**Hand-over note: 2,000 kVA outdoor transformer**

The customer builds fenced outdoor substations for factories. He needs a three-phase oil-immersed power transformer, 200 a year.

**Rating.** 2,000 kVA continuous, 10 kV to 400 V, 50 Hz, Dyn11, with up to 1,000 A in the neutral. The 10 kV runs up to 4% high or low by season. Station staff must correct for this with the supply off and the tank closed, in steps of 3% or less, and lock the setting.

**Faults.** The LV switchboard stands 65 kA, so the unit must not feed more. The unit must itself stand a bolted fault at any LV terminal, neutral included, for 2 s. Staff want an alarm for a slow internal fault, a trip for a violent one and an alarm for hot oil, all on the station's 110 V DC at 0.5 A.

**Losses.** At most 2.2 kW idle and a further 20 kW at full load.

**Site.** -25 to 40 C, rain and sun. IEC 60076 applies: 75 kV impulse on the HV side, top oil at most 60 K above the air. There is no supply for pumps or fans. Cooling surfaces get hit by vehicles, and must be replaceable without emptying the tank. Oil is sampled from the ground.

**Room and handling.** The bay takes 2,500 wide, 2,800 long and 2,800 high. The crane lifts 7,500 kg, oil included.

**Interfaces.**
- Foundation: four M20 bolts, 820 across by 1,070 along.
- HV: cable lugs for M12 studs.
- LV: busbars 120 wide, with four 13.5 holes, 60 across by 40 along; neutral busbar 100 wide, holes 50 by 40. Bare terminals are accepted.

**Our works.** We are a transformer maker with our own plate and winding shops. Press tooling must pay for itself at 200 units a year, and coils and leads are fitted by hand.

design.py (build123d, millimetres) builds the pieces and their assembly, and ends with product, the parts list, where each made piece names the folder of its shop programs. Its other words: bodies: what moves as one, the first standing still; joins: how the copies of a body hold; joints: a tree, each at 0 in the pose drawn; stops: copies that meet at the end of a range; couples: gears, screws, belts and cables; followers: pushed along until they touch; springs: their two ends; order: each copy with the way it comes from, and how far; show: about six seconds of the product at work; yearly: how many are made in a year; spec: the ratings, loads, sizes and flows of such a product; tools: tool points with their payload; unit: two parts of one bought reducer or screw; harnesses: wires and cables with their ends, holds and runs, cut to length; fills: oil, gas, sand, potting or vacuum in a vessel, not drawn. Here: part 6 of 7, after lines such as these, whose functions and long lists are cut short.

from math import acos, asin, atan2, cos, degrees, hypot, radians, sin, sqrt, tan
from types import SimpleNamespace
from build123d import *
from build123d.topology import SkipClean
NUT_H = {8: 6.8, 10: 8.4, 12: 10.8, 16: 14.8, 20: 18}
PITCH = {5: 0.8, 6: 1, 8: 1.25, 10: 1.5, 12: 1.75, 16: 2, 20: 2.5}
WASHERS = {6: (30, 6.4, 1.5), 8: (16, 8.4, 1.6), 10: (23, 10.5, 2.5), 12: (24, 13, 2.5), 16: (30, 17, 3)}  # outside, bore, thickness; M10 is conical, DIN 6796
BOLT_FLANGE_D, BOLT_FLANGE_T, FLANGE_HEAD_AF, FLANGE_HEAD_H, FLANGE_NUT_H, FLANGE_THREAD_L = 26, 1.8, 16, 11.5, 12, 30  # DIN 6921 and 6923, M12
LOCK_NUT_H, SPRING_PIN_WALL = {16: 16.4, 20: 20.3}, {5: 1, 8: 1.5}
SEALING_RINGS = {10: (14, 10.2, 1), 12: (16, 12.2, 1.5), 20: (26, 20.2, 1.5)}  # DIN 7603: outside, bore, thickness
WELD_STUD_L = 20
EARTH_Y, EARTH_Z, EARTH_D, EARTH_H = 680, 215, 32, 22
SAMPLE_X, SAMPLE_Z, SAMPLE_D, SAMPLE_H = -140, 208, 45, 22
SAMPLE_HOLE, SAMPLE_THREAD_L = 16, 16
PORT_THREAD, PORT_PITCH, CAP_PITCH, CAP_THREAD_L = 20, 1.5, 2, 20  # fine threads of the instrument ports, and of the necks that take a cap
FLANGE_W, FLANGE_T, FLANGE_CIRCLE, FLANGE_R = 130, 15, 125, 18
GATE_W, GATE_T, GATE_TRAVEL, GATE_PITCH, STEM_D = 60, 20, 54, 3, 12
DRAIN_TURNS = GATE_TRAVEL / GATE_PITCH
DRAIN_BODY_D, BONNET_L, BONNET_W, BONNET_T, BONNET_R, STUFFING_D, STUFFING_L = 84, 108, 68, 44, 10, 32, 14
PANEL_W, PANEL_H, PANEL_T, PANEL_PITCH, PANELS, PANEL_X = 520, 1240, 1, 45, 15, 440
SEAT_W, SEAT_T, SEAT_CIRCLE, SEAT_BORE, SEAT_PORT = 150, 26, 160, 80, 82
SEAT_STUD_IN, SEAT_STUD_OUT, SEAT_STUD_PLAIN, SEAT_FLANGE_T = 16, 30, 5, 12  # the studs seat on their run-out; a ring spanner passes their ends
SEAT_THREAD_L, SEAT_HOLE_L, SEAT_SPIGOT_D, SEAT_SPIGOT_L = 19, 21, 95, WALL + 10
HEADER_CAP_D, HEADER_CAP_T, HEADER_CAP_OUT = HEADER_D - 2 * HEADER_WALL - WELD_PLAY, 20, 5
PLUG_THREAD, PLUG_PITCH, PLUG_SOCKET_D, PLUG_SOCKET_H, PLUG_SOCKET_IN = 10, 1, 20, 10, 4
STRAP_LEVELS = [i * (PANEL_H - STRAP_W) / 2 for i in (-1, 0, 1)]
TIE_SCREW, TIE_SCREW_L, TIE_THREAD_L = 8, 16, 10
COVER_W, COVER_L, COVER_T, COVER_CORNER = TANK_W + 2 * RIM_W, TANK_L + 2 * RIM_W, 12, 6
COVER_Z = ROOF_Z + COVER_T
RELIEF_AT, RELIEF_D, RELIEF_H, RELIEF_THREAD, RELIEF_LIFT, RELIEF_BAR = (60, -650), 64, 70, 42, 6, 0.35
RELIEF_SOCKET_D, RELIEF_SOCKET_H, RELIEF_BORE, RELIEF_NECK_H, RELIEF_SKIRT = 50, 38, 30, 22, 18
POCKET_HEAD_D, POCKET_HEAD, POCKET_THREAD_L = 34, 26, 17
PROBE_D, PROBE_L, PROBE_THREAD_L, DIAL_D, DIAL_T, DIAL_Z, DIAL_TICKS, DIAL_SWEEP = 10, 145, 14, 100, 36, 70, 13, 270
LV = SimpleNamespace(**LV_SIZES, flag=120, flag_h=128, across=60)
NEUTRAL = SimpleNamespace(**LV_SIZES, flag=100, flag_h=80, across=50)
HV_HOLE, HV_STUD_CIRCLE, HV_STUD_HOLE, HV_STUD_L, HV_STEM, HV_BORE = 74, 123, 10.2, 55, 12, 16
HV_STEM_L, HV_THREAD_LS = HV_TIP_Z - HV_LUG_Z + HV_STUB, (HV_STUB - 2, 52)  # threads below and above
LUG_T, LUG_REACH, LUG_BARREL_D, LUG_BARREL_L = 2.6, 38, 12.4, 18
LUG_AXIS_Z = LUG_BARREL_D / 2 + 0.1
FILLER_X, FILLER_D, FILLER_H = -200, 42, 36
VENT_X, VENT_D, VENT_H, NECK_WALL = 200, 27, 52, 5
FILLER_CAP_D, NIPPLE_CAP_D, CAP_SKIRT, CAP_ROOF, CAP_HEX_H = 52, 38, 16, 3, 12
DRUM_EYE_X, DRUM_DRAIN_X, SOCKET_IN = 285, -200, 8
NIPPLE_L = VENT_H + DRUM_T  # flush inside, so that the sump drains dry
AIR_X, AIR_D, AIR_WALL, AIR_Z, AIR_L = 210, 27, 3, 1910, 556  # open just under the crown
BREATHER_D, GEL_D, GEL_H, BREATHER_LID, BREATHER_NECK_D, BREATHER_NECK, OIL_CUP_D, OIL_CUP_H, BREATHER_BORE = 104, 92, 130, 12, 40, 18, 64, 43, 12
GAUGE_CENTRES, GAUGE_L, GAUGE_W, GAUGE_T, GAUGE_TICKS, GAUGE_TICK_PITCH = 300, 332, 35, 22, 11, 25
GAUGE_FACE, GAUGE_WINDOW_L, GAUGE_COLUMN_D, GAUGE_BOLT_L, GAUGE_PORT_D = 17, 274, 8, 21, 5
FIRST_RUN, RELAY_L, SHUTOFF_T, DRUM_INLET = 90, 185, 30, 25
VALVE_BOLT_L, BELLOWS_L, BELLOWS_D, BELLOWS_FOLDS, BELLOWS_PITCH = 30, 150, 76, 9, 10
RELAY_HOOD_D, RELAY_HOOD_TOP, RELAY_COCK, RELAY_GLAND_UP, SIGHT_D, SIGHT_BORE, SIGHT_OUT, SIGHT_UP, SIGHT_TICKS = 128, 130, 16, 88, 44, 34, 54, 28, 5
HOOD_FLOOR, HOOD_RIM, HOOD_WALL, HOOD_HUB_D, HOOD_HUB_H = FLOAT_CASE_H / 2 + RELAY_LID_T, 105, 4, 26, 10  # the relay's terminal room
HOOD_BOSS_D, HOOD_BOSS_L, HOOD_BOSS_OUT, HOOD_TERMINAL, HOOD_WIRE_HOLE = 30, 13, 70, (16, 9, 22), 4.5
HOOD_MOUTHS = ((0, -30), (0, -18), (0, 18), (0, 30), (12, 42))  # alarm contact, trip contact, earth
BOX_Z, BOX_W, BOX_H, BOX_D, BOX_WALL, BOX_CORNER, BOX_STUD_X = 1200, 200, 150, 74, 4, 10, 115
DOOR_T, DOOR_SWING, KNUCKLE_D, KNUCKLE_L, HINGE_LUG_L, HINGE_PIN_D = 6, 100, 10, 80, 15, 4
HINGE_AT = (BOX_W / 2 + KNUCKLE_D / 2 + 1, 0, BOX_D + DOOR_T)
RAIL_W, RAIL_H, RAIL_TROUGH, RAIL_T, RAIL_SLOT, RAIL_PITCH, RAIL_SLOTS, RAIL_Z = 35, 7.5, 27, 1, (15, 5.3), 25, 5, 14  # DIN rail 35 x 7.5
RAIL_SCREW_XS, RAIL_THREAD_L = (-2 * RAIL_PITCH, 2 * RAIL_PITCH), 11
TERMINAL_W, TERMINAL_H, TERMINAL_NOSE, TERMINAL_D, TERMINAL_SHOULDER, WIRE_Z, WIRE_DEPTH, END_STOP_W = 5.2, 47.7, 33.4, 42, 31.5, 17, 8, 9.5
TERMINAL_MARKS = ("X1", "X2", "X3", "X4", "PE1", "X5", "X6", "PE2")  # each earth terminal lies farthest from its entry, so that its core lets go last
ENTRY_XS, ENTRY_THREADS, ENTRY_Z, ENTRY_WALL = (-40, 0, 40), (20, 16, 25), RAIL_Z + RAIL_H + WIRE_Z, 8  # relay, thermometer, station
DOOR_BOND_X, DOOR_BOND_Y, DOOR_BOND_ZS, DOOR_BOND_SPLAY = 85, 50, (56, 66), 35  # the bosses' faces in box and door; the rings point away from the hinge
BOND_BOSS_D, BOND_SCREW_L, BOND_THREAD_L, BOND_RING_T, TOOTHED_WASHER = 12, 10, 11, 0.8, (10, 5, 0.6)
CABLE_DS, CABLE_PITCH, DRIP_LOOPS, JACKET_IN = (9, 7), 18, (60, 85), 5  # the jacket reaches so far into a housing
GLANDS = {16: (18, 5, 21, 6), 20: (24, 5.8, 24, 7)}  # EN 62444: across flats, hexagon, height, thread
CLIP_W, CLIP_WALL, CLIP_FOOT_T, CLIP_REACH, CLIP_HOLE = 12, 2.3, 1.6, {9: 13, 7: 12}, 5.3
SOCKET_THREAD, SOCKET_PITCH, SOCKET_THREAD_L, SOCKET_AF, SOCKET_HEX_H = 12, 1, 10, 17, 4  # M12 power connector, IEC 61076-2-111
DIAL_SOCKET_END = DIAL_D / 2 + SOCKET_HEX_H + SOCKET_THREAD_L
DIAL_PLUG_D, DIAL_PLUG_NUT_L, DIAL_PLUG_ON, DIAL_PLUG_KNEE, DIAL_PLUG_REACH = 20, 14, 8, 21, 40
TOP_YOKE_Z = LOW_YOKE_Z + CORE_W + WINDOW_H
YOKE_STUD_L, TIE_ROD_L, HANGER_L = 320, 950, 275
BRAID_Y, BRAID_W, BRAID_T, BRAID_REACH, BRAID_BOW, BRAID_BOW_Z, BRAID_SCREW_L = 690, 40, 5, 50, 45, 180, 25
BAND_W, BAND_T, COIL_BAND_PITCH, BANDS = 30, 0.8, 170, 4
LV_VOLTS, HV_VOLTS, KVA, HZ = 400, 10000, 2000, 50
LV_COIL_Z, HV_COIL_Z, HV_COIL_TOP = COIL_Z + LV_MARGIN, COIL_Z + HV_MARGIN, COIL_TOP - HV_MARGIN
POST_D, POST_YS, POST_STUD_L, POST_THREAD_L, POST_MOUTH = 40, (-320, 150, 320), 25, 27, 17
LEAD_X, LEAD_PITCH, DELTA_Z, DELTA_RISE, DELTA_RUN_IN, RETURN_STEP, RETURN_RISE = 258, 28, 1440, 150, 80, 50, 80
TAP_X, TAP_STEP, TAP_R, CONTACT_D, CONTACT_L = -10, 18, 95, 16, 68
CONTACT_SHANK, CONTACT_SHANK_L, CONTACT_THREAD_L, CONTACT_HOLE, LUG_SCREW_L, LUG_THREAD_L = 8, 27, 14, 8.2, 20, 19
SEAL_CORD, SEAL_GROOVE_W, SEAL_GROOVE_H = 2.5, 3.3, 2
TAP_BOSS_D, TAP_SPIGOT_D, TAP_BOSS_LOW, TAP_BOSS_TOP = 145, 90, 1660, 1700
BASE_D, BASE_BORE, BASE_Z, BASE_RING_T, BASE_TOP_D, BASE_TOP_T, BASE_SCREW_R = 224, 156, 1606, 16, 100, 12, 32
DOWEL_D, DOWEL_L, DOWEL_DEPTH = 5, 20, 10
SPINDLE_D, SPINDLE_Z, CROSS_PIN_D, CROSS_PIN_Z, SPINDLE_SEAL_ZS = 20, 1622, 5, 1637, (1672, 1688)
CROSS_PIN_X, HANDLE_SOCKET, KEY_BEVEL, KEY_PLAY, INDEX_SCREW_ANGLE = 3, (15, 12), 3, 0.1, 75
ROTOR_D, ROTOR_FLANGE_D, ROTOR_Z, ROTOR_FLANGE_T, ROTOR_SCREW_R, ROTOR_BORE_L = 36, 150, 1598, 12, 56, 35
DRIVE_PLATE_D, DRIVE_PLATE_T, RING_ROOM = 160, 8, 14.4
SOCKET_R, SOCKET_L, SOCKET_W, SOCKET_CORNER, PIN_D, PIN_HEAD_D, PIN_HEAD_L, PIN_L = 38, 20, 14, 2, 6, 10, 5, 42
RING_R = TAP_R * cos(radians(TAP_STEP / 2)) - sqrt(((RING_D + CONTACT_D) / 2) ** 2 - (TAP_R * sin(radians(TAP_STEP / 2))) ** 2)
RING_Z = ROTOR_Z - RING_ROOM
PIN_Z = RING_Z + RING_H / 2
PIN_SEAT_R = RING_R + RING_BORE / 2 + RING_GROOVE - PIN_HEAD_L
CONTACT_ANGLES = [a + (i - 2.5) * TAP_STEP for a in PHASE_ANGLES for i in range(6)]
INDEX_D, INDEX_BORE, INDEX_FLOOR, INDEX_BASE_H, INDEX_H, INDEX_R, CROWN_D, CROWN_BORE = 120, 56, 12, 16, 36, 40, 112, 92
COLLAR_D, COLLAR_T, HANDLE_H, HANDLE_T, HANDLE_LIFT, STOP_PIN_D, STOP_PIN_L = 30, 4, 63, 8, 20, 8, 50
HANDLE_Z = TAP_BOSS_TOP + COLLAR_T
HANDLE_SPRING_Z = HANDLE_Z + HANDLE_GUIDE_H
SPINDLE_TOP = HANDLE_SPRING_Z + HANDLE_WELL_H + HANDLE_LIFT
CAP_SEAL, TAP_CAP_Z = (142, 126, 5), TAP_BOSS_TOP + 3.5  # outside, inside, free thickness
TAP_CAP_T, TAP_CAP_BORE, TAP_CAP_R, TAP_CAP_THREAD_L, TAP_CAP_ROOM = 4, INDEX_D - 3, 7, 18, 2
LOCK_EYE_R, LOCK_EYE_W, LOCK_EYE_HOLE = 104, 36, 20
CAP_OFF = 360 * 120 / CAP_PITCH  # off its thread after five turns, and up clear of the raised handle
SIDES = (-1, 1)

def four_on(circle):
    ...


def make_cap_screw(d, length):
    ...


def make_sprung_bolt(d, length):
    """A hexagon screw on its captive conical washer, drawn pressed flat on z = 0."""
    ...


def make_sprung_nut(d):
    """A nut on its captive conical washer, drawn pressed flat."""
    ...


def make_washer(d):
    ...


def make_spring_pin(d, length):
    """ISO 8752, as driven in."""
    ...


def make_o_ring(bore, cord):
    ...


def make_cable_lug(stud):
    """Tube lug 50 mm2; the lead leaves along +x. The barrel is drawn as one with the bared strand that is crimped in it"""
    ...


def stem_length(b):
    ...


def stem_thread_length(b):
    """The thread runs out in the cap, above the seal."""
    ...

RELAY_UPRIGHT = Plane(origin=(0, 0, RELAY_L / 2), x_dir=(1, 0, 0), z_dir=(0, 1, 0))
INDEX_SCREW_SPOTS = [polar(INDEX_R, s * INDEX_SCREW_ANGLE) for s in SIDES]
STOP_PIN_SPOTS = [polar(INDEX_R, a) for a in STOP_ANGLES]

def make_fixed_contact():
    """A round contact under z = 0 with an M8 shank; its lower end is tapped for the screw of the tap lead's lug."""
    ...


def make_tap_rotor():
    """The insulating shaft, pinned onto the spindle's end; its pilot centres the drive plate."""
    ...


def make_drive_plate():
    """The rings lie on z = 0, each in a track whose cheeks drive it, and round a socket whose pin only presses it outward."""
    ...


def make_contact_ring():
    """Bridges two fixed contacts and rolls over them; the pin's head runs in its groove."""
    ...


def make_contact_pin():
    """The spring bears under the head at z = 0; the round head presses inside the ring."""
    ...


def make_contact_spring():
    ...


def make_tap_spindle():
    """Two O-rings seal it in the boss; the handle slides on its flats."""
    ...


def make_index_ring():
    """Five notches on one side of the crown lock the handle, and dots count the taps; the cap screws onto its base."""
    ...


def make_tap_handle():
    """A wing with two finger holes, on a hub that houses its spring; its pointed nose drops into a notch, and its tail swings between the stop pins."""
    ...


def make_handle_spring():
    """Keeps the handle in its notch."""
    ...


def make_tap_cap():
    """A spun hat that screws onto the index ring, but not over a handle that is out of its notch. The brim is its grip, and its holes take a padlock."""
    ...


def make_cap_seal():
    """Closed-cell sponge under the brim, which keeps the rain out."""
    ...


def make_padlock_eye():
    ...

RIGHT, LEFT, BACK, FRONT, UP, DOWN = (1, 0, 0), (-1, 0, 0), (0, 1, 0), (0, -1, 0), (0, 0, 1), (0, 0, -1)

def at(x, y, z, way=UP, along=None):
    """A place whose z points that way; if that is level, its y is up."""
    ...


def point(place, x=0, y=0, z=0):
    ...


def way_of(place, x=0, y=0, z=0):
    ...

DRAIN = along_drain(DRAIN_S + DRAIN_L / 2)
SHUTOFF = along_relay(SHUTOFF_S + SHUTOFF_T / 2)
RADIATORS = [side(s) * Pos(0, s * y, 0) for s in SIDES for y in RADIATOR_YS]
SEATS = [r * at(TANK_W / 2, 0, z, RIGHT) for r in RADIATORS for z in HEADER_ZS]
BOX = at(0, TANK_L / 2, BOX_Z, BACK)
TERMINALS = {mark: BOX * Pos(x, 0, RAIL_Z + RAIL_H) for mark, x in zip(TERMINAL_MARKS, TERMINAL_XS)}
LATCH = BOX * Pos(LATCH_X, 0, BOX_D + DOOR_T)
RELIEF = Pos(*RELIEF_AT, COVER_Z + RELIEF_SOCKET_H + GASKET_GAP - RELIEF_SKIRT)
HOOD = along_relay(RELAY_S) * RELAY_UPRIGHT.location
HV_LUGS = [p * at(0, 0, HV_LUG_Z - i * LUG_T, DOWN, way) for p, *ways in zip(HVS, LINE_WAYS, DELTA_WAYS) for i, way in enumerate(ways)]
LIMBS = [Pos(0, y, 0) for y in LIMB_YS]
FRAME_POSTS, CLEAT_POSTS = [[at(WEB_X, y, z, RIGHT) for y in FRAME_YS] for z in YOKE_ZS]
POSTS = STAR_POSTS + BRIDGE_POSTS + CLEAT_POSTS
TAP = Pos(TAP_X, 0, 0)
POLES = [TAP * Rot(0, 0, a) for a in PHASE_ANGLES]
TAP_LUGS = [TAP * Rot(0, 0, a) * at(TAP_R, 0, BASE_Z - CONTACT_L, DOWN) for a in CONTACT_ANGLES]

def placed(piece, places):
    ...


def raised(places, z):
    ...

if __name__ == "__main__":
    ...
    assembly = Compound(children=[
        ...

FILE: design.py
        *placed(make_fixed_contact(), [TAP * Rot(0, 0, a) * Pos(TAP_R, 0, BASE_Z) for a in CONTACT_ANGLES]),  # Fixed contact
        *placed(make_sprung_nut(CONTACT_SHANK), [TAP * Rot(0, 0, a) * Pos(TAP_R, 0, BASE_Z + BASE_RING_T) for a in CONTACT_ANGLES]),  # Contact nut
        *placed(make_cable_lug(CONTACT_SHANK), TAP_LUGS),  # Tap lug
        *placed(make_sprung_bolt(CONTACT_SHANK, LUG_SCREW_L), raised(TAP_LUGS, LUG_T)),  # Tap lug screw
        TAP * Pos(0, 0, SPINDLE_Z) * make_tap_spindle(),  # Tap spindle
        *placed(make_o_ring(SPINDLE_D - 2 * SEAL_GROOVE_H, SEAL_CORD), [TAP * Pos(0, 0, z) for z in SPINDLE_SEAL_ZS]),  # Spindle seal
        TAP * Pos(0, 0, ROTOR_Z) * make_tap_rotor(),  # Tap rotor
        TAP * at(CROSS_PIN_X, -ROTOR_D / 2, CROSS_PIN_Z, BACK) * make_spring_pin(CROSS_PIN_D, ROTOR_D),  # Cross pin
        TAP * Pos(0, 0, RING_Z) * make_drive_plate(),  # Drive plate
        *placed(make_cap_screw(6, 35), [pole * at(-ROTOR_SCREW_R, 0, RING_Z - DRIVE_PLATE_T, DOWN) for pole in POLES]),  # Drive plate screw
        *placed(make_contact_ring(), [pole * Pos(RING_R, 0, RING_Z) for pole in POLES]),  # Contact ring
        *placed(make_contact_pin(), [pole * at(PIN_SEAT_R, 0, PIN_Z, RIGHT) for pole in POLES]),  # Contact pin
        *placed(make_contact_spring(), [pole * at(SOCKET_R + SOCKET_L, 0, PIN_Z, RIGHT) for pole in POLES]),  # Contact spring
        TAP * Pos(0, 0, TAP_BOSS_TOP) * make_index_ring(),  # Index ring
        *placed(make_cap_screw(5, 20), [TAP * Pos(x, y, TAP_BOSS_TOP + INDEX_FLOOR) for x, y in INDEX_SCREW_SPOTS]),  # Index screw
        *placed(make_spring_pin(STOP_PIN_D, STOP_PIN_L), [TAP * Pos(x, y, TAP_BOSS_TOP + 1) for x, y in STOP_PIN_SPOTS]),  # Stop pin
        TAP * Pos(0, 0, HANDLE_Z) * make_tap_handle(),  # Tap handle
        TAP * Pos(0, 0, HANDLE_SPRING_Z) * make_handle_spring(),  # Handle spring
        TAP * Pos(0, 0, SPINDLE_TOP) * make_washer(6),  # Handle washer
        TAP * Pos(0, 0, SPINDLE_TOP + WASHERS[6][2]) * make_cap_screw(6, 12),  # Handle screw
        TAP * Pos(0, 0, TAP_BOSS_TOP) * make_cap_seal(),  # Cap seal
        TAP * Pos(0, 0, TAP_CAP_Z) * make_tap_cap(),  # Tap cap
        TAP * at(0, -LOCK_EYE_R, COVER_Z, FRONT) * make_padlock_eye(),  # Padlock eye
    ])


# ---------------------------------------------------------------- Pieces

STEEL, SHEET, STAINLESS, COPPER, BRASS = "mild steel S235", "steel DC01", "stainless steel 304", "copper ETP", "brass C360"
GREY, BROWN_GLAZE = "#a6a9ad paint", "#160e0a plastic"
GLASS_EPOXY = ("G10 laminate", "#c9cf9a plastic")


def made(material, finish, *names):
    return {name: {"folder": name.lower().replace(" ", "_"), "material": material, "finish": finish} for name in names}


def standard(size, *names, **more):
    return {name: {"bought": size, **more} for name in names}


def unit(sold_as, material, finish, grams):
    return {"bought": sold_as, "material": material, "finish": finish, "grams": grams}


def thread(male, d, start, end, pitch=None, x=0, y=0):
    return {"male": male, "d": d, "pitch": pitch or PITCH[d], "from": [x, y, start], "to": [x, y, end]}


def weld_stud(length):
    return {**unit(f"weld stud M10 x {length}, ISO 13918 PD, steel 4.8", STEEL, "steel", round(0.5 * length)), "threads": [thread(True, 10, 3, length)]}


def sealing_ring(d, grams):
    outside, _, t = SEALING_RINGS[d]
    return unit(f"flat sealing ring DIN 7603 {d} x {outside} x {t}, copper, for M{d}", "copper, annealed", "copper", grams)


def sprung_nut(d, grams):
    low = WASHERS[d][2]
    return {**unit(f"hexagon combination nut M{d} with captive conical washer", STEEL, "zinc steel", grams), "threads": [thread(False, d, low, low + NUT_H[d])]}


def sprung_bolt(d, length, grams):
    return {**unit(f"hexagon screw M{d} x {length} with captive conical washer", "steel, class 8.8", "zinc steel", grams),
            "threads": [thread(True, d, 0, WASHERS[d][2] - length)]}


def flange_bolt(length):
    return {**unit(f"hex flange bolt M12 x {length}, class 8.8, zinc plated, DIN 6921", "steel, class 8.8", "zinc steel", round(24 + 0.8 * length)),
            "threads": [thread(True, 12, FLANGE_THREAD_L - length, -length)]}


def insulating_bolt(length):
    return {**unit(f"glass-epoxy hexagon bolt M10 x {length}", *GLASS_EPOXY, round(3 + 0.13 * length)), "threads": [thread(True, 10, 0, -length)]}


def gland(d, cables, grams):
    return {**unit(f"brass cable gland M{d} x 1.5, IP68, for cables of {cables}", "brass", "nickel-plated", grams), "threads": [thread(True, d, 0, -GLANDS[d][3], PORT_PITCH)]}

def p_clip(d, grams):
    return unit(f"P-clip {d} mm, band {CLIP_W} wide, rubber-lined stainless steel, M5", STAINLESS, "stainless steel", grams)


STEP_ROD_NAMES = [f"Step rod {letter}" for letter in "ABCDE"]
DUCT_MATS = ("LV duct mat", "Inner barrier mat", "Outer barrier mat", "HV duct mat")
BOX_UNIT = "die-cast enclosure IP65 200 x 150 x 80, with hinged door, seal, quarter-turn latch and two earthing bosses"
RELAY_UNIT = "gas relay DN50 with alarm and trip contacts 110 V 0.5 A, screw terminals under a lid, entry M20"
DRAIN_UNIT = "gate valve DN50 with square flanges, hand wheel and lead screw"
RADIATOR_UNIT = "radiator butterfly valve DN80 with weld spigot and four blind M16"
SHUTOFF_UNIT = "lug butterfly valve DN50, four M12 on 125"
RELIEF_UNIT = "spring pressure relief valve 35 kPa, bore 25, M42 x 2"

pieces = {
    **made(STEEL, GREY, "Tank floor", "Skid", "Side wall", "Front wall", "Back wall", "End rim", "Side rim", "End stiffener", "Side stiffener", "Lifting hook",
           "Middle stiffener", "Tank rib", "Stay pad", "Rim tab", "Plug socket", "Cable conduit",
           "Small plate holder", "Large plate holder", "Sampling socket", "Locating pin", "Left arm", "Right arm", "Arm gusset", "Drain stub", "Pipe flange",
           "Radiator flange", "Header", "Header cap", "Radiator strap", "Radiator eye", "Tie bar", "Cover", "Cover eye", "Hanger boss",
           "Relief socket", "Thermometer pocket", "Tap boss", "Padlock eye", "Drum", "Gauge end", "Plain end", "Saddle", "Saddle foot", "Cross plate", "Drum eye",
           "Filler neck", "Drum nipple", "Air pipe", "Tank riser", "Tank run", "Drum run", "Drum riser"),
    **made(SHEET, GREY, "Element half", "End sheet"),
    **made(STEEL, "#8c2a22 paint", "Core foot", "Foot block", "Lower clamp", "Upper clamp", "Core stay", "Pressure plate"),
    **made(STEEL, "zinc steel", "Drain blank", "Link plate"),
    **made(STEEL, "black paint", "End gasket stop", "Side gasket stop"),
    **made(STAINLESS, GREY, "Bushing plate"),
    **made(STAINLESS, "stainless steel", "Earth boss"),
    **made("aluminium 6061-T6", "aluminium", "HV clamp"),
    **made("foam", "black rubber", "Cap seal"),
    **made("vulcanised fibre", "#5a3420 plastic", "LV cap cushion", "HV cap cushion"),
    **made("rubber NBR", "black rubber", "Pipe gasket", "Radiator gasket", "Cover gasket", "Relief gasket", "LV gasket", "HV gasket", "LV seal", "HV seal",
           "Conduit grommet"),
    **made("rubber CR", "black rubber", "HV clamp cushion"),
    **made("porcelain", BROWN_GLAZE, "LV porcelain", "LV lower porcelain", "HV porcelain"),
    **made(COPPER, "copper", "Earth strip", "Start bar", "Finish bar", "Star bar", "Link bar A", "Link bar B", "Link bar C"),
    **made(COPPER, "silver", "Fixed contact", "Contact ring"),
    **made(COPPER, "tin", "Bonding strap", "LV stem"),
    **made(BRASS, "tin", "LV cap", "LV stem nut"),
    **made(BRASS, "brass", "HV stem", "HV collar", "HV cap", "Contact pin", "Tap spindle", "Index ring", "Tap handle"),
    **made("brass CC754S", "tin", "LV flag", "Neutral flag"),
    **made("grain-oriented electrical steel", "steel", "Yoke", "Outer limb", "Middle limb"),
    **made("copper winding", "copper", "LV winding", "HV inner winding", "HV outer winding"),
    **made("insulation winding", "#b58a4e plastic", "Core tube", "Barrier tube", "LV edge strip", "HV inner collar", "HV outer collar", "Stud tube", "Tie rod sleeve",
           *DUCT_MATS),
    **made("pressboard", "#b58a4e plastic", "LV cushion", "LV collar cushion", "HV collar cushion",
           "Foot pad", "Clamp liner", "Phase barrier", "Yoke barrier"),
    **made("laminated pressboard", "#b58a4e plastic", "Lower end ring", "Upper end ring", "Bar filler", "Bar shim"),
    **made("densified wood", "beech", "Step bar", "Coil block", "Pressure block", "Lead cleat", "Lead rail", "Frame upright", "Lead bridge", "Bar spacer", "Bar packer", "Bar cleat",
           "Link tie", "Neutral cleat", "Neutral barrier", "Core wedge"),
    **made("beech", "beech", *STEP_ROD_NAMES, "Edge rod"),
    **made("phenolic laminate", "#5a3420 plastic", "Support post", "Frame post", "Tap base", "Tap rotor", "Drive plate"),
    **made("spring steel", "steel", "Contact spring", "Handle spring"),
    **made("aluminium 5052-H32", "aluminium", "Tap cap"),
    **made(STEEL, GREY, "Cable bracket"),
    **made("densified wood", "beech", "Lead shelf"),
    **made("insulation winding", "#b58a4e plastic", "Lead tube"),
    **standard("ISO4017 M8x12", "Earth strip bolt"),
    **standard("ISO4017 M10x35", "Star bar bolt"),
    **standard("ISO4017 M10x50", "Pinch bolt"),
    **standard("ISO4017 M12x20", "Earth bolt"),
    **standard("ISO4017 M12x35", "Saddle bolt"),
    **standard("ISO4017 M12x40", "Blank bolt", "Jack screw"),
    **standard("ISO4017 M12x45", "Drain bolt"),
    **standard("ISO4017 M12x50", "Relay bolt"),
    **standard(f"ISO4017 M12x{VALVE_BOLT_L}", "Valve bolt"),
    **standard("ISO4017 M16x35", "Foot bolt"),
    **standard("ISO4762 M5x8", "Clip screw", finish="stainless steel"),
    **standard("ISO4762 M5x10", "Rail screw", finish="zinc steel"),
    **standard("ISO4762 M5x20", "Index screw", finish="zinc steel"),
    **standard("ISO4762 M6x12", "Handle screw", finish="zinc steel"),
    **standard("ISO4762 M8x25", "Tap base screw"),
    **standard(f"ISO10642 M{TIE_SCREW}x{TIE_SCREW_L}", "Tie bar screw", finish=GREY),
    **standard("ISO4032 M10", "Box nut", "Pinch nut", "HV clamp nut"),
    **standard("ISO4032 M12", "Drain nut", "Blank nut", "Saddle nut", "Relay nut", "Jack nut"),
    **standard("ISO4032 M12", "HV cap nut", "HV terminal nut", finish="brass"),
    **standard("ISO4032 M16", "Radiator nut"),
    **standard("ISO7089 M12", "Earth washer"),
    **standard("ISO7089 M12", "HV terminal washer", finish="brass"),
    **standard("ISO7089 M16", "Yoke washer"),
    **standard(f"ROD M16x{YOKE_STUD_L}", "Yoke stud"),
    **standard(f"ROD M16x{TIE_ROD_L}", "Tie rod"),
    **standard(f"ROD M20x{HANGER_L}", "Hanger rod"),
    "Cross pin": unit(f"slotted spring pin ISO 8752 {CROSS_PIN_D} x {ROTOR_D}", "spring steel", "blackened steel", 3.4),
    "Tap base dowel": unit(f"slotted spring pin ISO 8752 {DOWEL_D} x {DOWEL_L}", "spring steel", "blackened steel", 1.9),
    "Stop pin": unit(f"slotted spring pin ISO 8752 {STOP_PIN_D} x {STOP_PIN_L}", "spring steel", "blackened steel", 12),
    **standard("ISO7089 M8", "Tap base washer"),
    **standard("ORING 16x2.5", "Spindle seal"),
    "Box stud": weld_stud(WELD_STUD_L), "Post stud": weld_stud(POST_STUD_L),
    "Bridge bolt": insulating_bolt(60), "Frame bolt": insulating_bolt(60), "Lead rail bolt": insulating_bolt(90), "Cleat bolt": insulating_bolt(120),
    "Lead rail nut": unit("glass-epoxy hexagon nut M10", *GLASS_EPOXY, 2.4),
    "Drive plate screw": unit("glass-epoxy socket screw M6 x 35", *GLASS_EPOXY, 2.5),
    "Stud insulator": unit("glass-epoxy insulating washer 17 x 40 x 3", *GLASS_EPOXY, 6),
    **{name: unit("all-metal prevailing-torque nut M16, ISO 7042", STEEL, "zinc steel", 36) for name in ("Tie rod nut", "Yoke nut")},
    "Hanger nut": unit("all-metal prevailing-torque nut M20, ISO 7042", STEEL, "zinc steel", 68),
    "Hanger spring": unit("ten disc springs DIN 2093 B, 40 x 20.4 x 1.5, in series, 2620 N", "spring steel", "blackened steel", 110),
    "Contact nut": sprung_nut(CONTACT_SHANK, 7),
    **{name: sprung_nut(12, 21) for name in ("Lug nut", "Palm nut", "Brace nut", "Link tie nut", "Neutral cleat nut", "Stay nut", "Braid nut")},
    "Stay bolt": flange_bolt(40), "Braid bolt": flange_bolt(40), "Neutral cleat bolt": flange_bolt(90),
    "Link tie bolt": flange_bolt(50), "Cover bolt": flange_bolt(55), "Palm bolt": flange_bolt(55), "Brace bolt": flange_bolt(100),
    "Cover nut": unit("flange nut M12, smooth, class 8, zinc plated, DIN 6923", "steel, class 8", "zinc steel", 22),
    "Radiator stud": unit(f"stud DIN 938 M16, {SEAT_STUD_OUT} long beyond its metal end of {SEAT_STUD_IN}, class 8.8", "steel, class 8.8", "zinc steel", 70),
    "Tap lug screw": sprung_bolt(CONTACT_SHANK, LUG_SCREW_L, 15), "Braid screw": sprung_bolt(12, BRAID_SCREW_L, 43),
    "Pinch washer": unit("conical spring washer DIN 6796, 10.5 x 23 x 2.5, for M10, zinc flake coated", "spring steel", "zinc steel", 6.5),  # drawn pressed flat
    "Plug ring": sealing_ring(PLUG_THREAD, 0.64), "Gauge ring": sealing_ring(12, 1.1), "Sampling ring": sealing_ring(PORT_THREAD, 2.8),
    "HV stud": unit("round-headed weld bolt M10 x 55, plain steel 4.8", STEEL, "steel", 39),
    "Handle washer": unit("mudguard washer 6.4 x 30 x 1.5", STEEL, "zinc steel", 8),
    "Header plug": unit("screw plug DIN910 M10x1, steel, hexagon head 10", STEEL, GREY, 12),
    "Coil band": {**unit("resin-glass banding tape 30 x 0.2, four turns", "glass fibre tape", "#d8d2b4 plastic", 62), "flexible": True},
    "Lead lug": unit("bare ring terminal 50 mm2, M12", "copper, tinned", "tin", 16),
    "Tap lug": unit("bare ring terminal 50 mm2, M8", "copper, tinned", "tin", 16),
    "Phase link": unit("laminated copper flexible link 80 x 12, 3000 A, tinned", COPPER, "tin", 1790),  # the links' foils are drawn as one solid
    "Neutral link": unit("long laminated copper flexible link 80 x 12, 3000 A, tinned", COPPER, "tin", 2580),
    "Earth braid": unit("copper earthing braid 120 mm2, 400 long, tinned, with pressed ends for M12", COPPER, "tin", 520),
    "Sampling valve": unit("oil sampling valve M20 x 1.5", "brass", GREY, 130),
    "Terminal box": unit(BOX_UNIT, "aluminium", GREY, 1100),
    "Box door": unit(BOX_UNIT, "aluminium", GREY, 490),
    "Box latch": unit(BOX_UNIT, "zinc", "chrome", 55),
    "Terminal rail": unit("slotted DIN rail 35 x 7.5, 125 long", STEEL, "zinc steel", 44),
    "Rail terminal": unit("feed-through screw terminal for DIN rail 35, 5.2 wide, 800 V 24 A", "PA6-GF30 V0", "light grey plastic", 7.3),
    "Earth terminal": unit("earth terminal with screw-down clamp for DIN rail 35, 5.2 wide", "PA6-GF30 V0", "#9cb82a plastic", 16),
    "End stop": unit("screw-down end clamp for DIN rail 35", "PA6-GF30 V0", "dark grey plastic", 12),
    "Entry plug": unit("blanking plug M25 x 1.5 with O-ring", "brass", "nickel-plated", 45),
    "Cable gland": gland(ENTRY_THREADS[0], "7 to 13", 47), "Small cable gland": gland(ENTRY_THREADS[1], "5 to 9", 26),
    "Cable clip": p_clip(CABLE_DS[0], 6.2), "Small cable clip": p_clip(CABLE_DS[1], 5.4),
    "Bond screw": unit(f"socket screw M5 x {BOND_SCREW_L} with captive toothed washer", STEEL, "zinc steel", 3.4),
    "Thermometer plug": unit("angled M12 power cable socket, S-coded, 2 + PE, 630 V, IP67, screw terminals, for cables of 6 to 8", "PA6-GF30 V0", "black plastic", 32),
    "Drain valve": unit(DRAIN_UNIT, "cast iron", "#25262a paint", 6500),
    "Drain gate": unit(DRAIN_UNIT, "brass", "brass", 550),
    "Drain wheel": unit(DRAIN_UNIT, "cast iron", "#80102e paint", 750),
    "Radiator valve": unit(RADIATOR_UNIT, STEEL, GREY, 3600),
    "Radiator valve disc": unit(RADIATOR_UNIT, STEEL, "zinc steel", 240),
    "Conservator valve": unit(SHUTOFF_UNIT, STEEL, GREY, 3350),
    "Conservator valve disc": unit(SHUTOFF_UNIT, STEEL, "zinc steel", 140),
    "Relief valve": unit(RELIEF_UNIT, "brass", "#85835f paint", 950),
    "Relief plunger": unit(RELIEF_UNIT, "brass", "brass", 60),
    "Thermometer": unit("dial thermometer 0 to 120 C with alarm contact 110 V 0.5 A on an M12 power connector, M20 x 1.5", STAINLESS, "stainless steel", 450),
    "Level gauge": unit("oil level gauge 300 mm centres, M12", "aluminium and clear pa6", "aluminium", 238),
    "Filler cap": unit("pipe cap M42 x 2 with seal", STEEL, "zinc steel", 260),
    "Nipple cap": unit("pipe cap M27 x 2 with seal", STEEL, "zinc steel", 150),
    "Breather": unit("silica gel breather 0.5 kg with oil cup, M27 x 2", "aluminium and glass", "#5d6fb0 plastic", 1700),
    "Gas relay": unit(RELAY_UNIT, "aluminium", "#c4c6c8 paint", 4050),
    "Relay lid": unit(RELAY_UNIT, "aluminium", "#c4c6c8 paint", 150),
    "Pipe bellows": unit("stainless expansion joint DN50 x 150 with steel weld ends, 10 axial and 5 lateral", STEEL, GREY, 750),
}

threads = {
    "Earth boss": [thread(False, 12, 0, EARTH_H)],
    "Terminal box": [*[thread(False, 5, RAIL_Z, RAIL_Z - RAIL_THREAD_L, x=x) for x in RAIL_SCREW_XS],
                     *[{"male": False, "d": d, "pitch": PORT_PITCH, "from": [x, -BOX_H / 2, ENTRY_Z], "to": [x, ENTRY_WALL - BOX_H / 2, ENTRY_Z]}
                       for x, d in zip(ENTRY_XS, ENTRY_THREADS)],
                     thread(False, 5, DOOR_BOND_ZS[0], DOOR_BOND_ZS[0] - BOND_THREAD_L, x=DOOR_BOND_X, y=-DOOR_BOND_Y)],
    "Box door": [thread(False, 5, DOOR_BOND_ZS[1], DOOR_BOND_ZS[1] + BOND_THREAD_L, x=DOOR_BOND_X, y=DOOR_BOND_Y)],
    "Bond screw": [thread(True, 5, 0, TOOTHED_WASHER[2] - BOND_SCREW_L)],
    "Entry plug": [thread(True, ENTRY_THREADS[2], 0, -ENTRY_WALL, PORT_PITCH)],
    "Gas relay": [{"male": male, "d": d, "pitch": PORT_PITCH, "from": point(RELAY_UPRIGHT.location, *start), "to": point(RELAY_UPRIGHT.location, *end)}
                  for male, d, start, end in ((False, ENTRY_THREADS[0], (-HOOD_BOSS_OUT, 0, RELAY_GLAND_UP), (HOOD_BOSS_L - HOOD_BOSS_OUT, 0, RELAY_GLAND_UP)),
                                              (True, RELAY_COCK, (0, 0, RELAY_HOOD_TOP + RELAY_COCK), (0, 0, HOOD_RIM)))],
    "Relay lid": [thread(False, RELAY_COCK, RELAY_HOOD_TOP - HOOD_HUB_H, RELAY_HOOD_TOP, PORT_PITCH)],
    "Thermometer plug": [thread(False, SOCKET_THREAD, -DIAL_PLUG_ON, 0, SOCKET_PITCH)],
    **{name: [thread(False, d, 0, LOCK_NUT_H[d])] for name, d in (("Tie rod nut", 16), ("Yoke nut", 16), ("Hanger nut", 20))},
    "Cover nut": [thread(False, 12, 0, FLANGE_NUT_H)],
    "Radiator stud": [thread(True, 16, 0, SEAT_STUD_PLAIN - SEAT_STUD_OUT), thread(True, 16, -SEAT_STUD_OUT, -SEAT_STUD_OUT - SEAT_STUD_IN)],
    "Conservator valve": [thread(False, 12, 0, SHUTOFF_T, x=x, y=y) for x, y in four_on(FLANGE_CIRCLE)],
    "Fixed contact": [thread(True, CONTACT_SHANK, CONTACT_SHANK_L, CONTACT_SHANK_L - CONTACT_THREAD_L), thread(False, CONTACT_SHANK, -CONTACT_L, LUG_THREAD_L - CONTACT_L)],
    "Index ring": [thread(True, INDEX_D, 0, INDEX_BASE_H, CAP_PITCH)],
    "Tap cap": [thread(False, INDEX_D, 0, TAP_CAP_THREAD_L, CAP_PITCH)],
    "Lead rail nut": [thread(False, 10, 0, NUT_H[10])],
    "Drive plate screw": [thread(True, 6, 0, -35)],
    "Sampling socket": [thread(False, PORT_THREAD, 0, SAMPLE_H, PORT_PITCH)],
    "Sampling valve": [thread(True, PORT_THREAD, 0, -SAMPLE_THREAD_L, PORT_PITCH)],
    "Radiator valve": [thread(False, 16, SEAT_T, SEAT_T - SEAT_THREAD_L, x=x, y=y) for x, y in four_on(SEAT_CIRCLE)],
    "Header cap": [thread(False, TIE_SCREW, HEADER_CAP_T, HEADER_CAP_T - TIE_THREAD_L)],
    "Plug socket": [thread(False, PLUG_THREAD, 0, PLUG_SOCKET_IN + PLUG_SOCKET_H, PLUG_PITCH)],
    "Header plug": [thread(True, PLUG_THREAD, -1.5, -8, PLUG_PITCH)],
    "Relief socket": [thread(True, RELIEF_THREAD, RELIEF_SOCKET_H, RELIEF_SOCKET_H - RELIEF_SKIRT, CAP_PITCH)],
    "Relief valve": [thread(False, RELIEF_THREAD, 0, RELIEF_SKIRT, CAP_PITCH)],
    "Thermometer pocket": [thread(False, PORT_THREAD, POCKET_HEAD, POCKET_HEAD - POCKET_THREAD_L, PORT_PITCH)],
    "Thermometer": [thread(True, PORT_THREAD, 0, -PROBE_THREAD_L, PORT_PITCH),
                    {"male": True, "d": SOCKET_THREAD, "pitch": SOCKET_PITCH, "from": [-DIAL_SOCKET_END, 0, DIAL_Z], "to": [SOCKET_THREAD_L - DIAL_SOCKET_END, 0, DIAL_Z]}],
    "HV stud": [thread(True, 10, HV_STUD_L, COVER_T + 2)],
    "HV stem": [thread(True, HV_STEM, 0, HV_THREAD_LS[0]), thread(True, HV_STEM, HV_STEM_L, HV_STEM_L - HV_THREAD_LS[1])],
    "Level gauge": [thread(True, 12, 0, -GAUGE_BOLT_L, y=s * GAUGE_CENTRES / 2) for s in SIDES],
    "Filler neck": [thread(True, FILLER_D, FILLER_H + SOCKET_IN, FILLER_H + SOCKET_IN - CAP_THREAD_L, CAP_PITCH)],
    "Filler cap": [thread(False, FILLER_D, -CAP_SKIRT, 0, CAP_PITCH)],
    "Drum nipple": [thread(True, VENT_D, NIPPLE_L, NIPPLE_L - CAP_THREAD_L, CAP_PITCH)],
    "Nipple cap": [thread(False, VENT_D, -CAP_SKIRT, 0, CAP_PITCH)],
    "Air pipe": [thread(True, AIR_D, AIR_L, AIR_L - CAP_THREAD_L, CAP_PITCH)],
    "Breather": [thread(False, AIR_D, BREATHER_NECK, 0, CAP_PITCH)],
}
threads["LV stem"] = [thread(True, LV.stem, stem_length(LV), stem_length(LV) - stem_thread_length(LV), LV.pitch)]
threads["LV stem nut"] = [thread(False, LV.stem, 0, LV.nut_h, LV.pitch)]
for kind, sizes in (("LV", LV), ("Neutral", NEUTRAL)):
    threads[f"{kind} flag"] = [thread(False, sizes.stem, 0, sizes.sleeve_h, sizes.pitch)]
for piece_name, listed in threads.items():
    pieces[piece_name]["threads"] = listed


# ---------------------------------------------------------------- Joins

def copies(name, count, batch=0):
    """The names of that batch of so many copies."""
    return [f"{name}-{batch * count + i + 1}" for i in range(count)]


def joined(how, host, *others):
    return [[other, host, how] for other in others]


def limb_packing(k):
    """All that is driven in between a limb and its core tube."""
    return [*copies("Core wedge", 2, k), *copies("Edge rod", 2, k), *[rod for name in STEP_ROD_NAMES for rod in copies(name, 4, k)]]


LIMB_COPIES = ("Outer limb-1", "Middle limb-1", "Outer limb-2")
LINK_BARS = ("Link bar A-1", "Link bar B-1", "Link bar C-1")
END_WALLS = ("Front wall-1", "Back wall-1")
DUCT_WALLS = ("LV winding", "LV winding", "Barrier tube", "HV inner winding", "HV outer winding")
MARGINS = {"LV winding": "LV edge strip", "HV inner winding": "HV inner collar", "HV outer winding": "HV outer collar"}
POST_STUDS = copies("Post stud", len(POSTS + FRAME_POSTS))
CLAMP_STUDS = {"Upper clamp-1": POST_STUDS[:5], "Upper clamp-2": POST_STUDS[5:9], "Lower clamp-2": POST_STUDS[9:]}

# Tank, cover and conservator are arc-welded oil-tight.
# Screws in the tapped holes of the active part, the tap changer and the header caps are set with oil-proof locking compound, which has no join here
joins = [
    *joined("weld", "Tank floor-1", *copies("Skid", 2), *copies("Side wall", 2), *END_WALLS, *copies("Locating pin", 4)),
    *joined("weld", "Front wall-1", "Small plate holder-1", "Large plate holder-1", "Sampling socket-1", "Drain stub-1"),
    *joined("weld", "Drain stub-1", "Pipe flange-1"), *joined("weld", "End rim-1", "Rim tab-1"),
    *joined("weld", "Back wall-1", "Left arm-1", "Right arm-1", *copies("Arm gusset", 2), *copies("Box stud", 2), "Cable conduit-1", "Cable bracket-1"),
    *joined("weld", "Left arm-1", "Arm gusset-1"), *joined("weld", "Right arm-1", "Arm gusset-2"),
    *joined("weld", "Cover-1", "Bushing plate-1", *copies("Cover eye", 4), *copies("Hanger boss", 4), *copies("HV stud", 12), "Relief socket-1",
            "Thermometer pocket-1", "Tap boss-1", "Padlock eye-1", "Tank riser-1", "Earth boss-3"),
    *joined("weld", "Tank run-1", "Tank riser-1", "Pipe flange-2"), *joined("weld", "Drum run-1", "Drum riser-1", "Pipe bellows-1"),
    *joined("weld", "Pipe bellows-1", "Pipe flange-3"),
    *joined("weld", "Drum-1", "Gauge end-1", "Plain end-1", *copies("Saddle", 2), *copies("Drum eye", 2), *copies("Drum nipple", 2), "Filler neck-1",
            "Air pipe-1", "Drum riser-1"),
    *[[stud, clamp, "weld"] for clamp, studs in CLAMP_STUDS.items() for stud in studs],
    *joined("clamp", "Terminal rail-1", "End stop-1", *copies("Earth terminal", 2)), *joined("press", "Cable conduit-1", *copies("Conduit grommet", 2)),
    *joined("glue", "Lead tube-1", *copies("Frame upright", 2)),
    *joined("press", "Index ring-1", *copies("Stop pin", 2)), *joined("press", "Tap spindle-1", "Cross pin-1"),
    *joined("press", "Tap boss-1", "Tap base dowel-1"), *joined("glue", "Tap boss-1", "Cap seal-1"),
    *joined("solder", "Star bar-1", *copies("Start bar", 3), "Neutral link-1"),  # silver-brazed by torch, like all the bars
]
for k in range(2):
    n = k + 1
    joins += joined("weld", END_WALLS[k], *copies("Side wall", 2), f"End rim-{n}", f"End stiffener-{n}")
    ribs, belts, middle = copies("Tank rib", 2, k), copies("Side stiffener", 2, k), f"Middle stiffener-{n}"
    joins += joined("weld", f"Side wall-{n}", f"Side rim-{n}", *ribs, *belts, middle, f"Earth boss-{n}", *copies("Lifting hook", 2, k), *copies("Radiator valve", 6, k),
                    *copies("Stay pad", 2, k))
    joins += joined("weld", f"Side rim-{n}", *copies("End rim", 2), *copies("Lifting hook", 2, k), *ribs) + joined("weld", middle, *ribs)
    for belt, rib, end in zip(belts, ribs, copies("End stiffener", 2)[::SIDES[k]]):
        joins += joined("weld", belt, rib, end)
    joins += joined("weld", f"Saddle-{n}", f"Saddle foot-{n}", "Cross plate-1")
    joins += joined("weld", f"Core foot-{n}", *copies("Foot block", 2, k))
    joins += joined("glue", f"Yoke-{n}", *LIMB_COPIES, *copies("Yoke barrier", 2, k))
    joins += joined("glue", f"Foot pad-{n}", f"Core foot-{n}", *copies("Step bar", 2)) + joined("glue", f"Phase barrier-{n}", f"Lower end ring-{n}", f"Upper end ring-{n}")
for cushion, seats in (("LV cushion", copies("LV lower porcelain", 4)), ("HV clamp cushion", 2 * copies("HV porcelain", 3))):
    joins += [[a, b, "glue"] for a, b in zip(copies(cushion, len(seats)), seats)]  # stuck on, so that they stay in place until the nuts are tight
for k in range(len(RADIATORS)):  # the halves are seam-welded in pairs, round the rim and along every flute; the elements are arc-welded to headers and straps
    skins = [f"End sheet-{2 * k + 1}", *copies("Element half", 2 * PANELS - 2, k), f"End sheet-{2 * k + 2}"]
    joins += [[a, b, "weld"] for a, b in zip(skins[::2], skins[1::2])] + joined("weld", f"Header-{2 * k + 2}", f"Radiator eye-{k + 1}")
    for n in (2 * k + 1, 2 * k + 2):
        joins += joined("weld", f"Header-{n}", f"Radiator flange-{n}", f"Header cap-{n}", f"Plug socket-{n}", *skins)
    for edge in range(2):  # one bead joins a strap to both sheets of an element; each bead is listed once, with one of its sheets
        for strap, outer in zip(copies("Radiator strap", len(STRAP_LEVELS), 2 * k + edge), (1, 0, 1)):
            joins += joined("weld", strap, skins[outer], *skins[3 - edge:-2:2], skins[-1 - outer])
for k in range(3):
    n = k + 1
    joins += joined("glue", f"Core tube-{n}", f"LV winding-{n}", *copies("Bar shim", 2, k), *copies("Bar filler", 2, k), *limb_packing(k))
    joins += joined("weld", f"LV winding-{n}", f"Start bar-{n}", f"Finish bar-{n}")
    for pack, margin in MARGINS.items():
        joins += joined("glue", f"{pack}-{n}", *copies(margin, 2, k))
    joins += joined("solder", f"HV stem-{n}", f"HV collar-{n}")
    joins += joined("solder", LINK_BARS[k], f"Finish bar-{n}", f"Phase link-{n}")
    joins += joined("glue", f"HV outer winding-{n}", *copies("Coil band", BANDS, k))
    joins += [[f"{end_name} end ring-{n}", collar, "glue"] for end_name, collar in zip(("Lower", "Upper"), copies("HV outer collar", 2, k))]
    for end_name, block, count in (("Lower end ring", "Coil block", 1), ("Upper end ring", "Pressure block", 2)):
        joins += joined("glue", f"{end_name}-{n}", *copies(block, count, k), *copies(block, count, k + 3))
    for mat, inner, outer in zip(DUCT_MATS, DUCT_WALLS, DUCT_WALLS[1:]):
        joins += [[f"{mat}-{n}", f"{wall}-{n}", "glue"] for wall in sorted({inner, outer})]


# ---------------------------------------------------------------- What moves

bodies = {
    "tank": ["Tank floor-1"],
    "tap rotor": ["Tap spindle-1", *copies("Spindle seal", 2), "Tap rotor-1", "Cross pin-1", "Drive plate-1", *copies("Drive plate screw", 3),
                  *copies("Contact spring", 3), "Handle spring-1", "Handle washer-1", "Handle screw-1"],
    "tap handle": ["Tap handle-1"], "tap cap": ["Tap cap-1"], "drain wheel": ["Drain wheel-1"], "drain gate": ["Drain gate-1"],
    "relief plunger": ["Relief plunger-1"], "conservator disc": ["Conservator valve disc-1"], "door": ["Box door-1", "Bond screw-2"], "latch": ["Box latch-1"],
}
joints = [  # the valves stay set by their glands' packing
    {"name": "cap off", "type": "screw", "on": "tank", "moves": "tap cap", "at": point(TAP, z=TAP_BOSS_TOP + INDEX_FLOOR), "axis": UP, "pitch": CAP_PITCH,
     "range": [0, CAP_OFF], "comes_out": True},
    {"name": "tap", "type": "hinge", "on": "tank", "moves": "tap rotor", "at": point(TAP, z=COVER_Z), "axis": UP, "range": [-2 * TAP_STEP, 2 * TAP_STEP],
     "after": {"cap off": CAP_OFF, "handle lift": HANDLE_LIFT}, "holds_by": ["Tap handle-1", "Index ring-1"]},
    {"name": "handle lift", "type": "slide", "on": "tap rotor", "moves": "tap handle", "at": point(TAP, z=HANDLE_Z), "axis": UP, "range": [0, HANDLE_LIFT],
     "after": {"cap off": CAP_OFF}},
    {"name": "drain", "type": "hinge", "on": "tank", "moves": "drain wheel", "at": point(DRAIN, -BONNET_L), "axis": LEFT, "range": [0, DRAIN_TURNS * 360],
     "holds_by": ["Drain wheel-1", "Drain valve-1"]},
    {"name": "gate", "type": "slide", "on": "tank", "moves": "drain gate", "at": point(DRAIN), "axis": LEFT, "range": [0, GATE_TRAVEL]},
    {"name": "relief", "type": "slide", "on": "tank", "moves": "relief plunger", "at": point(RELIEF, z=RELIEF_H), "axis": UP, "range": [0, RELIEF_LIFT], "holds_by": "load"},
    {"name": "conservator valve", "type": "hinge", "on": "tank", "moves": "conservator disc", "at": point(SHUTOFF), "axis": way_of(SHUTOFF, -1), "range": [0, 90],
     "holds_by": ["Conservator valve disc-1", "Conservator valve-1"]},
    {"name": "box door", "type": "hinge", "on": "tank", "moves": "door", "at": point(BOX, *HINGE_AT), "axis": UP, "range": [0, DOOR_SWING], "after": {"box latch": 90},
     "holds_by": "hand"},
    {"name": "box latch", "type": "hinge", "on": "door", "moves": "latch", "at": point(LATCH), "axis": BACK, "range": [0, 90], "holds_by": ["Box latch-1", "Box door-1"]},
]

stops = [
    *[{"joint": "tap", "at": s * 2 * TAP_STEP, "between": ["Tap handle-1", pin]} for s, pin in zip(SIDES, copies("Stop pin", 2))],
    {"joint": "handle lift", "at": 0, "between": ["Tap handle-1", "Tap spindle-1"]},
    {"joint": "handle lift", "at": HANDLE_LIFT, "between": ["Tap handle-1", "Handle washer-1"]},
    *[{"joint": "gate", "at": end, "between": ["Drain gate-1", "Drain valve-1"]} for end in (0, GATE_TRAVEL)],
    *[{"joint": "relief", "at": end, "between": ["Relief plunger-1", "Relief valve-1"]} for end in (0, RELIEF_LIFT)],
    *[{"joint": "conservator valve", "at": end, "between": ["Conservator valve disc-1", "Conservator valve-1"]} for end in (0, 90)],
    {"joint": "box door", "at": 0, "between": ["Box door-1", "Terminal box-1"]},
]
followers = []
springs = [{"copy": "Handle spring-1", "from": ["tap rotor", point(TAP, z=SPINDLE_TOP)], "to": ["tap handle", point(TAP, z=HANDLE_SPRING_Z)]}]
for k, (pole, phase) in enumerate(zip(POLES, "ABC")):
    n, body = k + 1, f"bridge {phase}"
    bodies[body] = [f"Contact pin-{n}", f"Contact ring-{n}"]  # the ring carries the current, and also rolls on the pin's head
    joints.append({"name": f"contact {phase}", "type": "slide", "on": "tap rotor", "moves": body, "at": point(pole, SOCKET_R + SOCKET_L, 0, PIN_Z),
                   "axis": way_of(pole, 1), "range": [-2.5, 0.5]})
    followers.append({"joint": f"contact {phase}", "between": [f"Contact ring-{n}", *copies("Fixed contact", 6, k)], "toward": 1})
    springs.append({"copy": f"Contact spring-{n}", "from": ["tap rotor", point(pole, SOCKET_R + SOCKET_L, 0, PIN_Z)], "to": [body, point(pole, PIN_SEAT_R, 0, PIN_Z)]})
RADIATOR_VALVES = [f"radiator valve {k + 1}" for k in range(len(SEATS))]
for n, (seat, joint) in enumerate(zip(SEATS, RADIATOR_VALVES), 1):
    pair = [f"Radiator valve disc-{n}", f"Radiator valve-{n}"]
    bodies[f"radiator disc {n}"] = pair[:1]
    joints.append({"name": joint, "type": "hinge", "on": "tank", "moves": f"radiator disc {n}", "at": point(seat, z=SEAT_T / 2), "axis": way_of(seat, -1),
                   "range": [0, 90], "holds_by": pair})
    stops += [{"joint": joint, "at": end, "between": pair} for end in (0, 90)]


# ---------------------------------------------------------------- Wiring

# Supplies and loads:
# - 10 kV, 115 A from the network's breaker to the three HV stems, phases U, V and W. Under each stem a line lead goes to the end of its own winding, and a
#   delta lead to the start of the one before (67 A in 50 mm2, paper-covered). The strip runs on from the inner to the outer pack. Six tap leads a phase go
#   to the tap changer, whose ring closes the break with 576, 591, 606, 621 or 636 turns in use.
# - 400 V, 2887 A from the LV windings through bars and flexible links to the flags; the star bar goes to the neutral, which carries up to 1000 A of unbalance.
# - 110 V DC, 0.5 A from the station battery to the upper side of the box's terminals: 1 to 4 go to the gas relay (alarm, trip), 5 and 6 to the thermometer (alarm).
#   Its fuses, of 6 A at most, are in the station, as is the breaker that the relay trips; its cable is laid on site, and is no part of the product.
# - Earth from the two bosses to the tank, by the strap to the cover and by the braid to the upper LV clamp, both of 120 mm2; by the end studs and tie rods
#   to the other clamps, and by the strip to the core. All these, and radiators, conservator and box, are bolted on bare faces. Relay and thermometer have
#   an earth core each, and the box's door a bonding wire.
PHASES, LEAD_AMPS, CONTROL_AMPS = "UVW", round(1000 * KVA / HV_VOLTS / 3), 0.5
CABLE_SPANS = ((146, 140, 138, 128, 215), (146, 140, 135, 300))  # free lengths by cable: to each clip, to the conduit, and round the drip loop
BOX_TAIL_LS, HOOD_TAIL_LS, DOOR_BOND_L = (42, 46, 51, 56, 68, 36, 38, 46), (60, 53, 53, 60, 80), 125

# Cores, as: pin, net, colour, amps
RELAY_CORES = (("1", "+110V GAS ALARM", "brown", CONTROL_AMPS), ("2", "GAS ALARM", "blue", CONTROL_AMPS), ("3", "+110V GAS TRIP", "black", CONTROL_AMPS),
               ("4", "GAS TRIP", "grey", CONTROL_AMPS), ("PE", "PE", "green-yellow", 0))
DIAL_CORES = (("1", "+110V OIL ALARM", "brown", CONTROL_AMPS), ("3", "OIL ALARM", "blue", CONTROL_AMPS), ("PE", "PE", "green-yellow", 0))

# Terminals, as: mark, copy, mouth with its z outward, free length of the core
TERMINAL_ROW = (*copies("Rail terminal", 4), "Earth terminal-1", *copies("Rail terminal", 2, 2), "Earth terminal-2")
BOX_TERMINALS = [(mark, piece, TERMINALS[mark] * at(0, -TERMINAL_H / 2, WIRE_Z, FRONT), length) for mark, piece, length in zip(TERMINAL_MARKS, TERMINAL_ROW, BOX_TAIL_LS)]
HOOD_TERMINALS = [(mark, "Gas relay-1", HOOD * at(x, y, RELAY_GLAND_UP, LEFT), length)
                  for mark, (x, y), length in zip(("alarm 13", "alarm 14", "trip 23", "trip 24", "relay PE"), HOOD_MOUTHS, HOOD_TAIL_LS)]


def taped(name, piece, spot, along):
    """Packed with crepe paper and bound with cotton tape, which bear hot oil."""
    return {name: {"by": "tape", "on": piece, "at": spot, "along": along}}


def gripped(name, piece, spot, along, **more):
    return {name: {"by": piece, "at": spot, "along": along, **more}}


def routed(*way):
    """The holds on a way of ends, holds, free lengths and corners, and the run that names them."""
    holds = {name: hold for step in way if isinstance(step, dict) for name, hold in step.items()}
    return holds, [next(iter(step)) if isinstance(step, dict) else step for step in way]


def before_lug(lug, reach=LUG_REACH):
    return point(lug, reach, 0, LUG_AXIS_Z)


def lug_end(lug_copy, lug, stud_copy, d, fastener):
    """The lug is crimped on the bared strand after threading, and bolted on once the cover is down."""
    return {"on": stud_copy, "drawn": lug_copy, "by": f"ring M{d}", "at": before_lug(lug), "out": way_of(lug, 1), "row": DOWN, "after": fastener, "fitted_in_place": True}


def stem_end(n):
    """Of the lead that ends in that one of the HV lugs."""
    return lug_end(f"Lead lug-{n + 1}", HV_LUGS[n], f"HV stem-{n // 2 + 1}", HV_STEM, f"Lug nut-{n // 2 + 1}")


def tail_end(k, tail):
    """The end that is silver-brazed to that tail and taped over, and the corner from which the lead rises."""
    tip = LIMBS[k] * Pos(0, 0, HV_COIL_Z) * tail
    out = way_of(tip, z=1)
    return {"on": f"HV outer winding-{k + 1}", "by": "solder", "at": point(tip), "out": out}, point(tip, z=(LEAD_X - tip.position.X) / out[0])


def hv_lead(name, net, start, end, *way):
    """Paper-covered strand in a crepe-paper sleeve, bent by hand round the corners of its way, which give its length."""
    holds, via = routed("coil", *way, "lug")
    return {"name": name, "after": "Lead shelf-2", "ends": {"coil": start, "lug": end}, "holds": holds, "runs": [{"via": via, "dressed": True, "cover": "brown sleeve"}],
            "wires": [[net, "coil.1", "lug.1", "50 mm2 paper-insulated brown", LEAD_AMPS]]}


def in_cleat(y):
    return taped("cleat", "Lead cleat-1", (LEAD_X, y, TOP_YOKE_Z), UP)
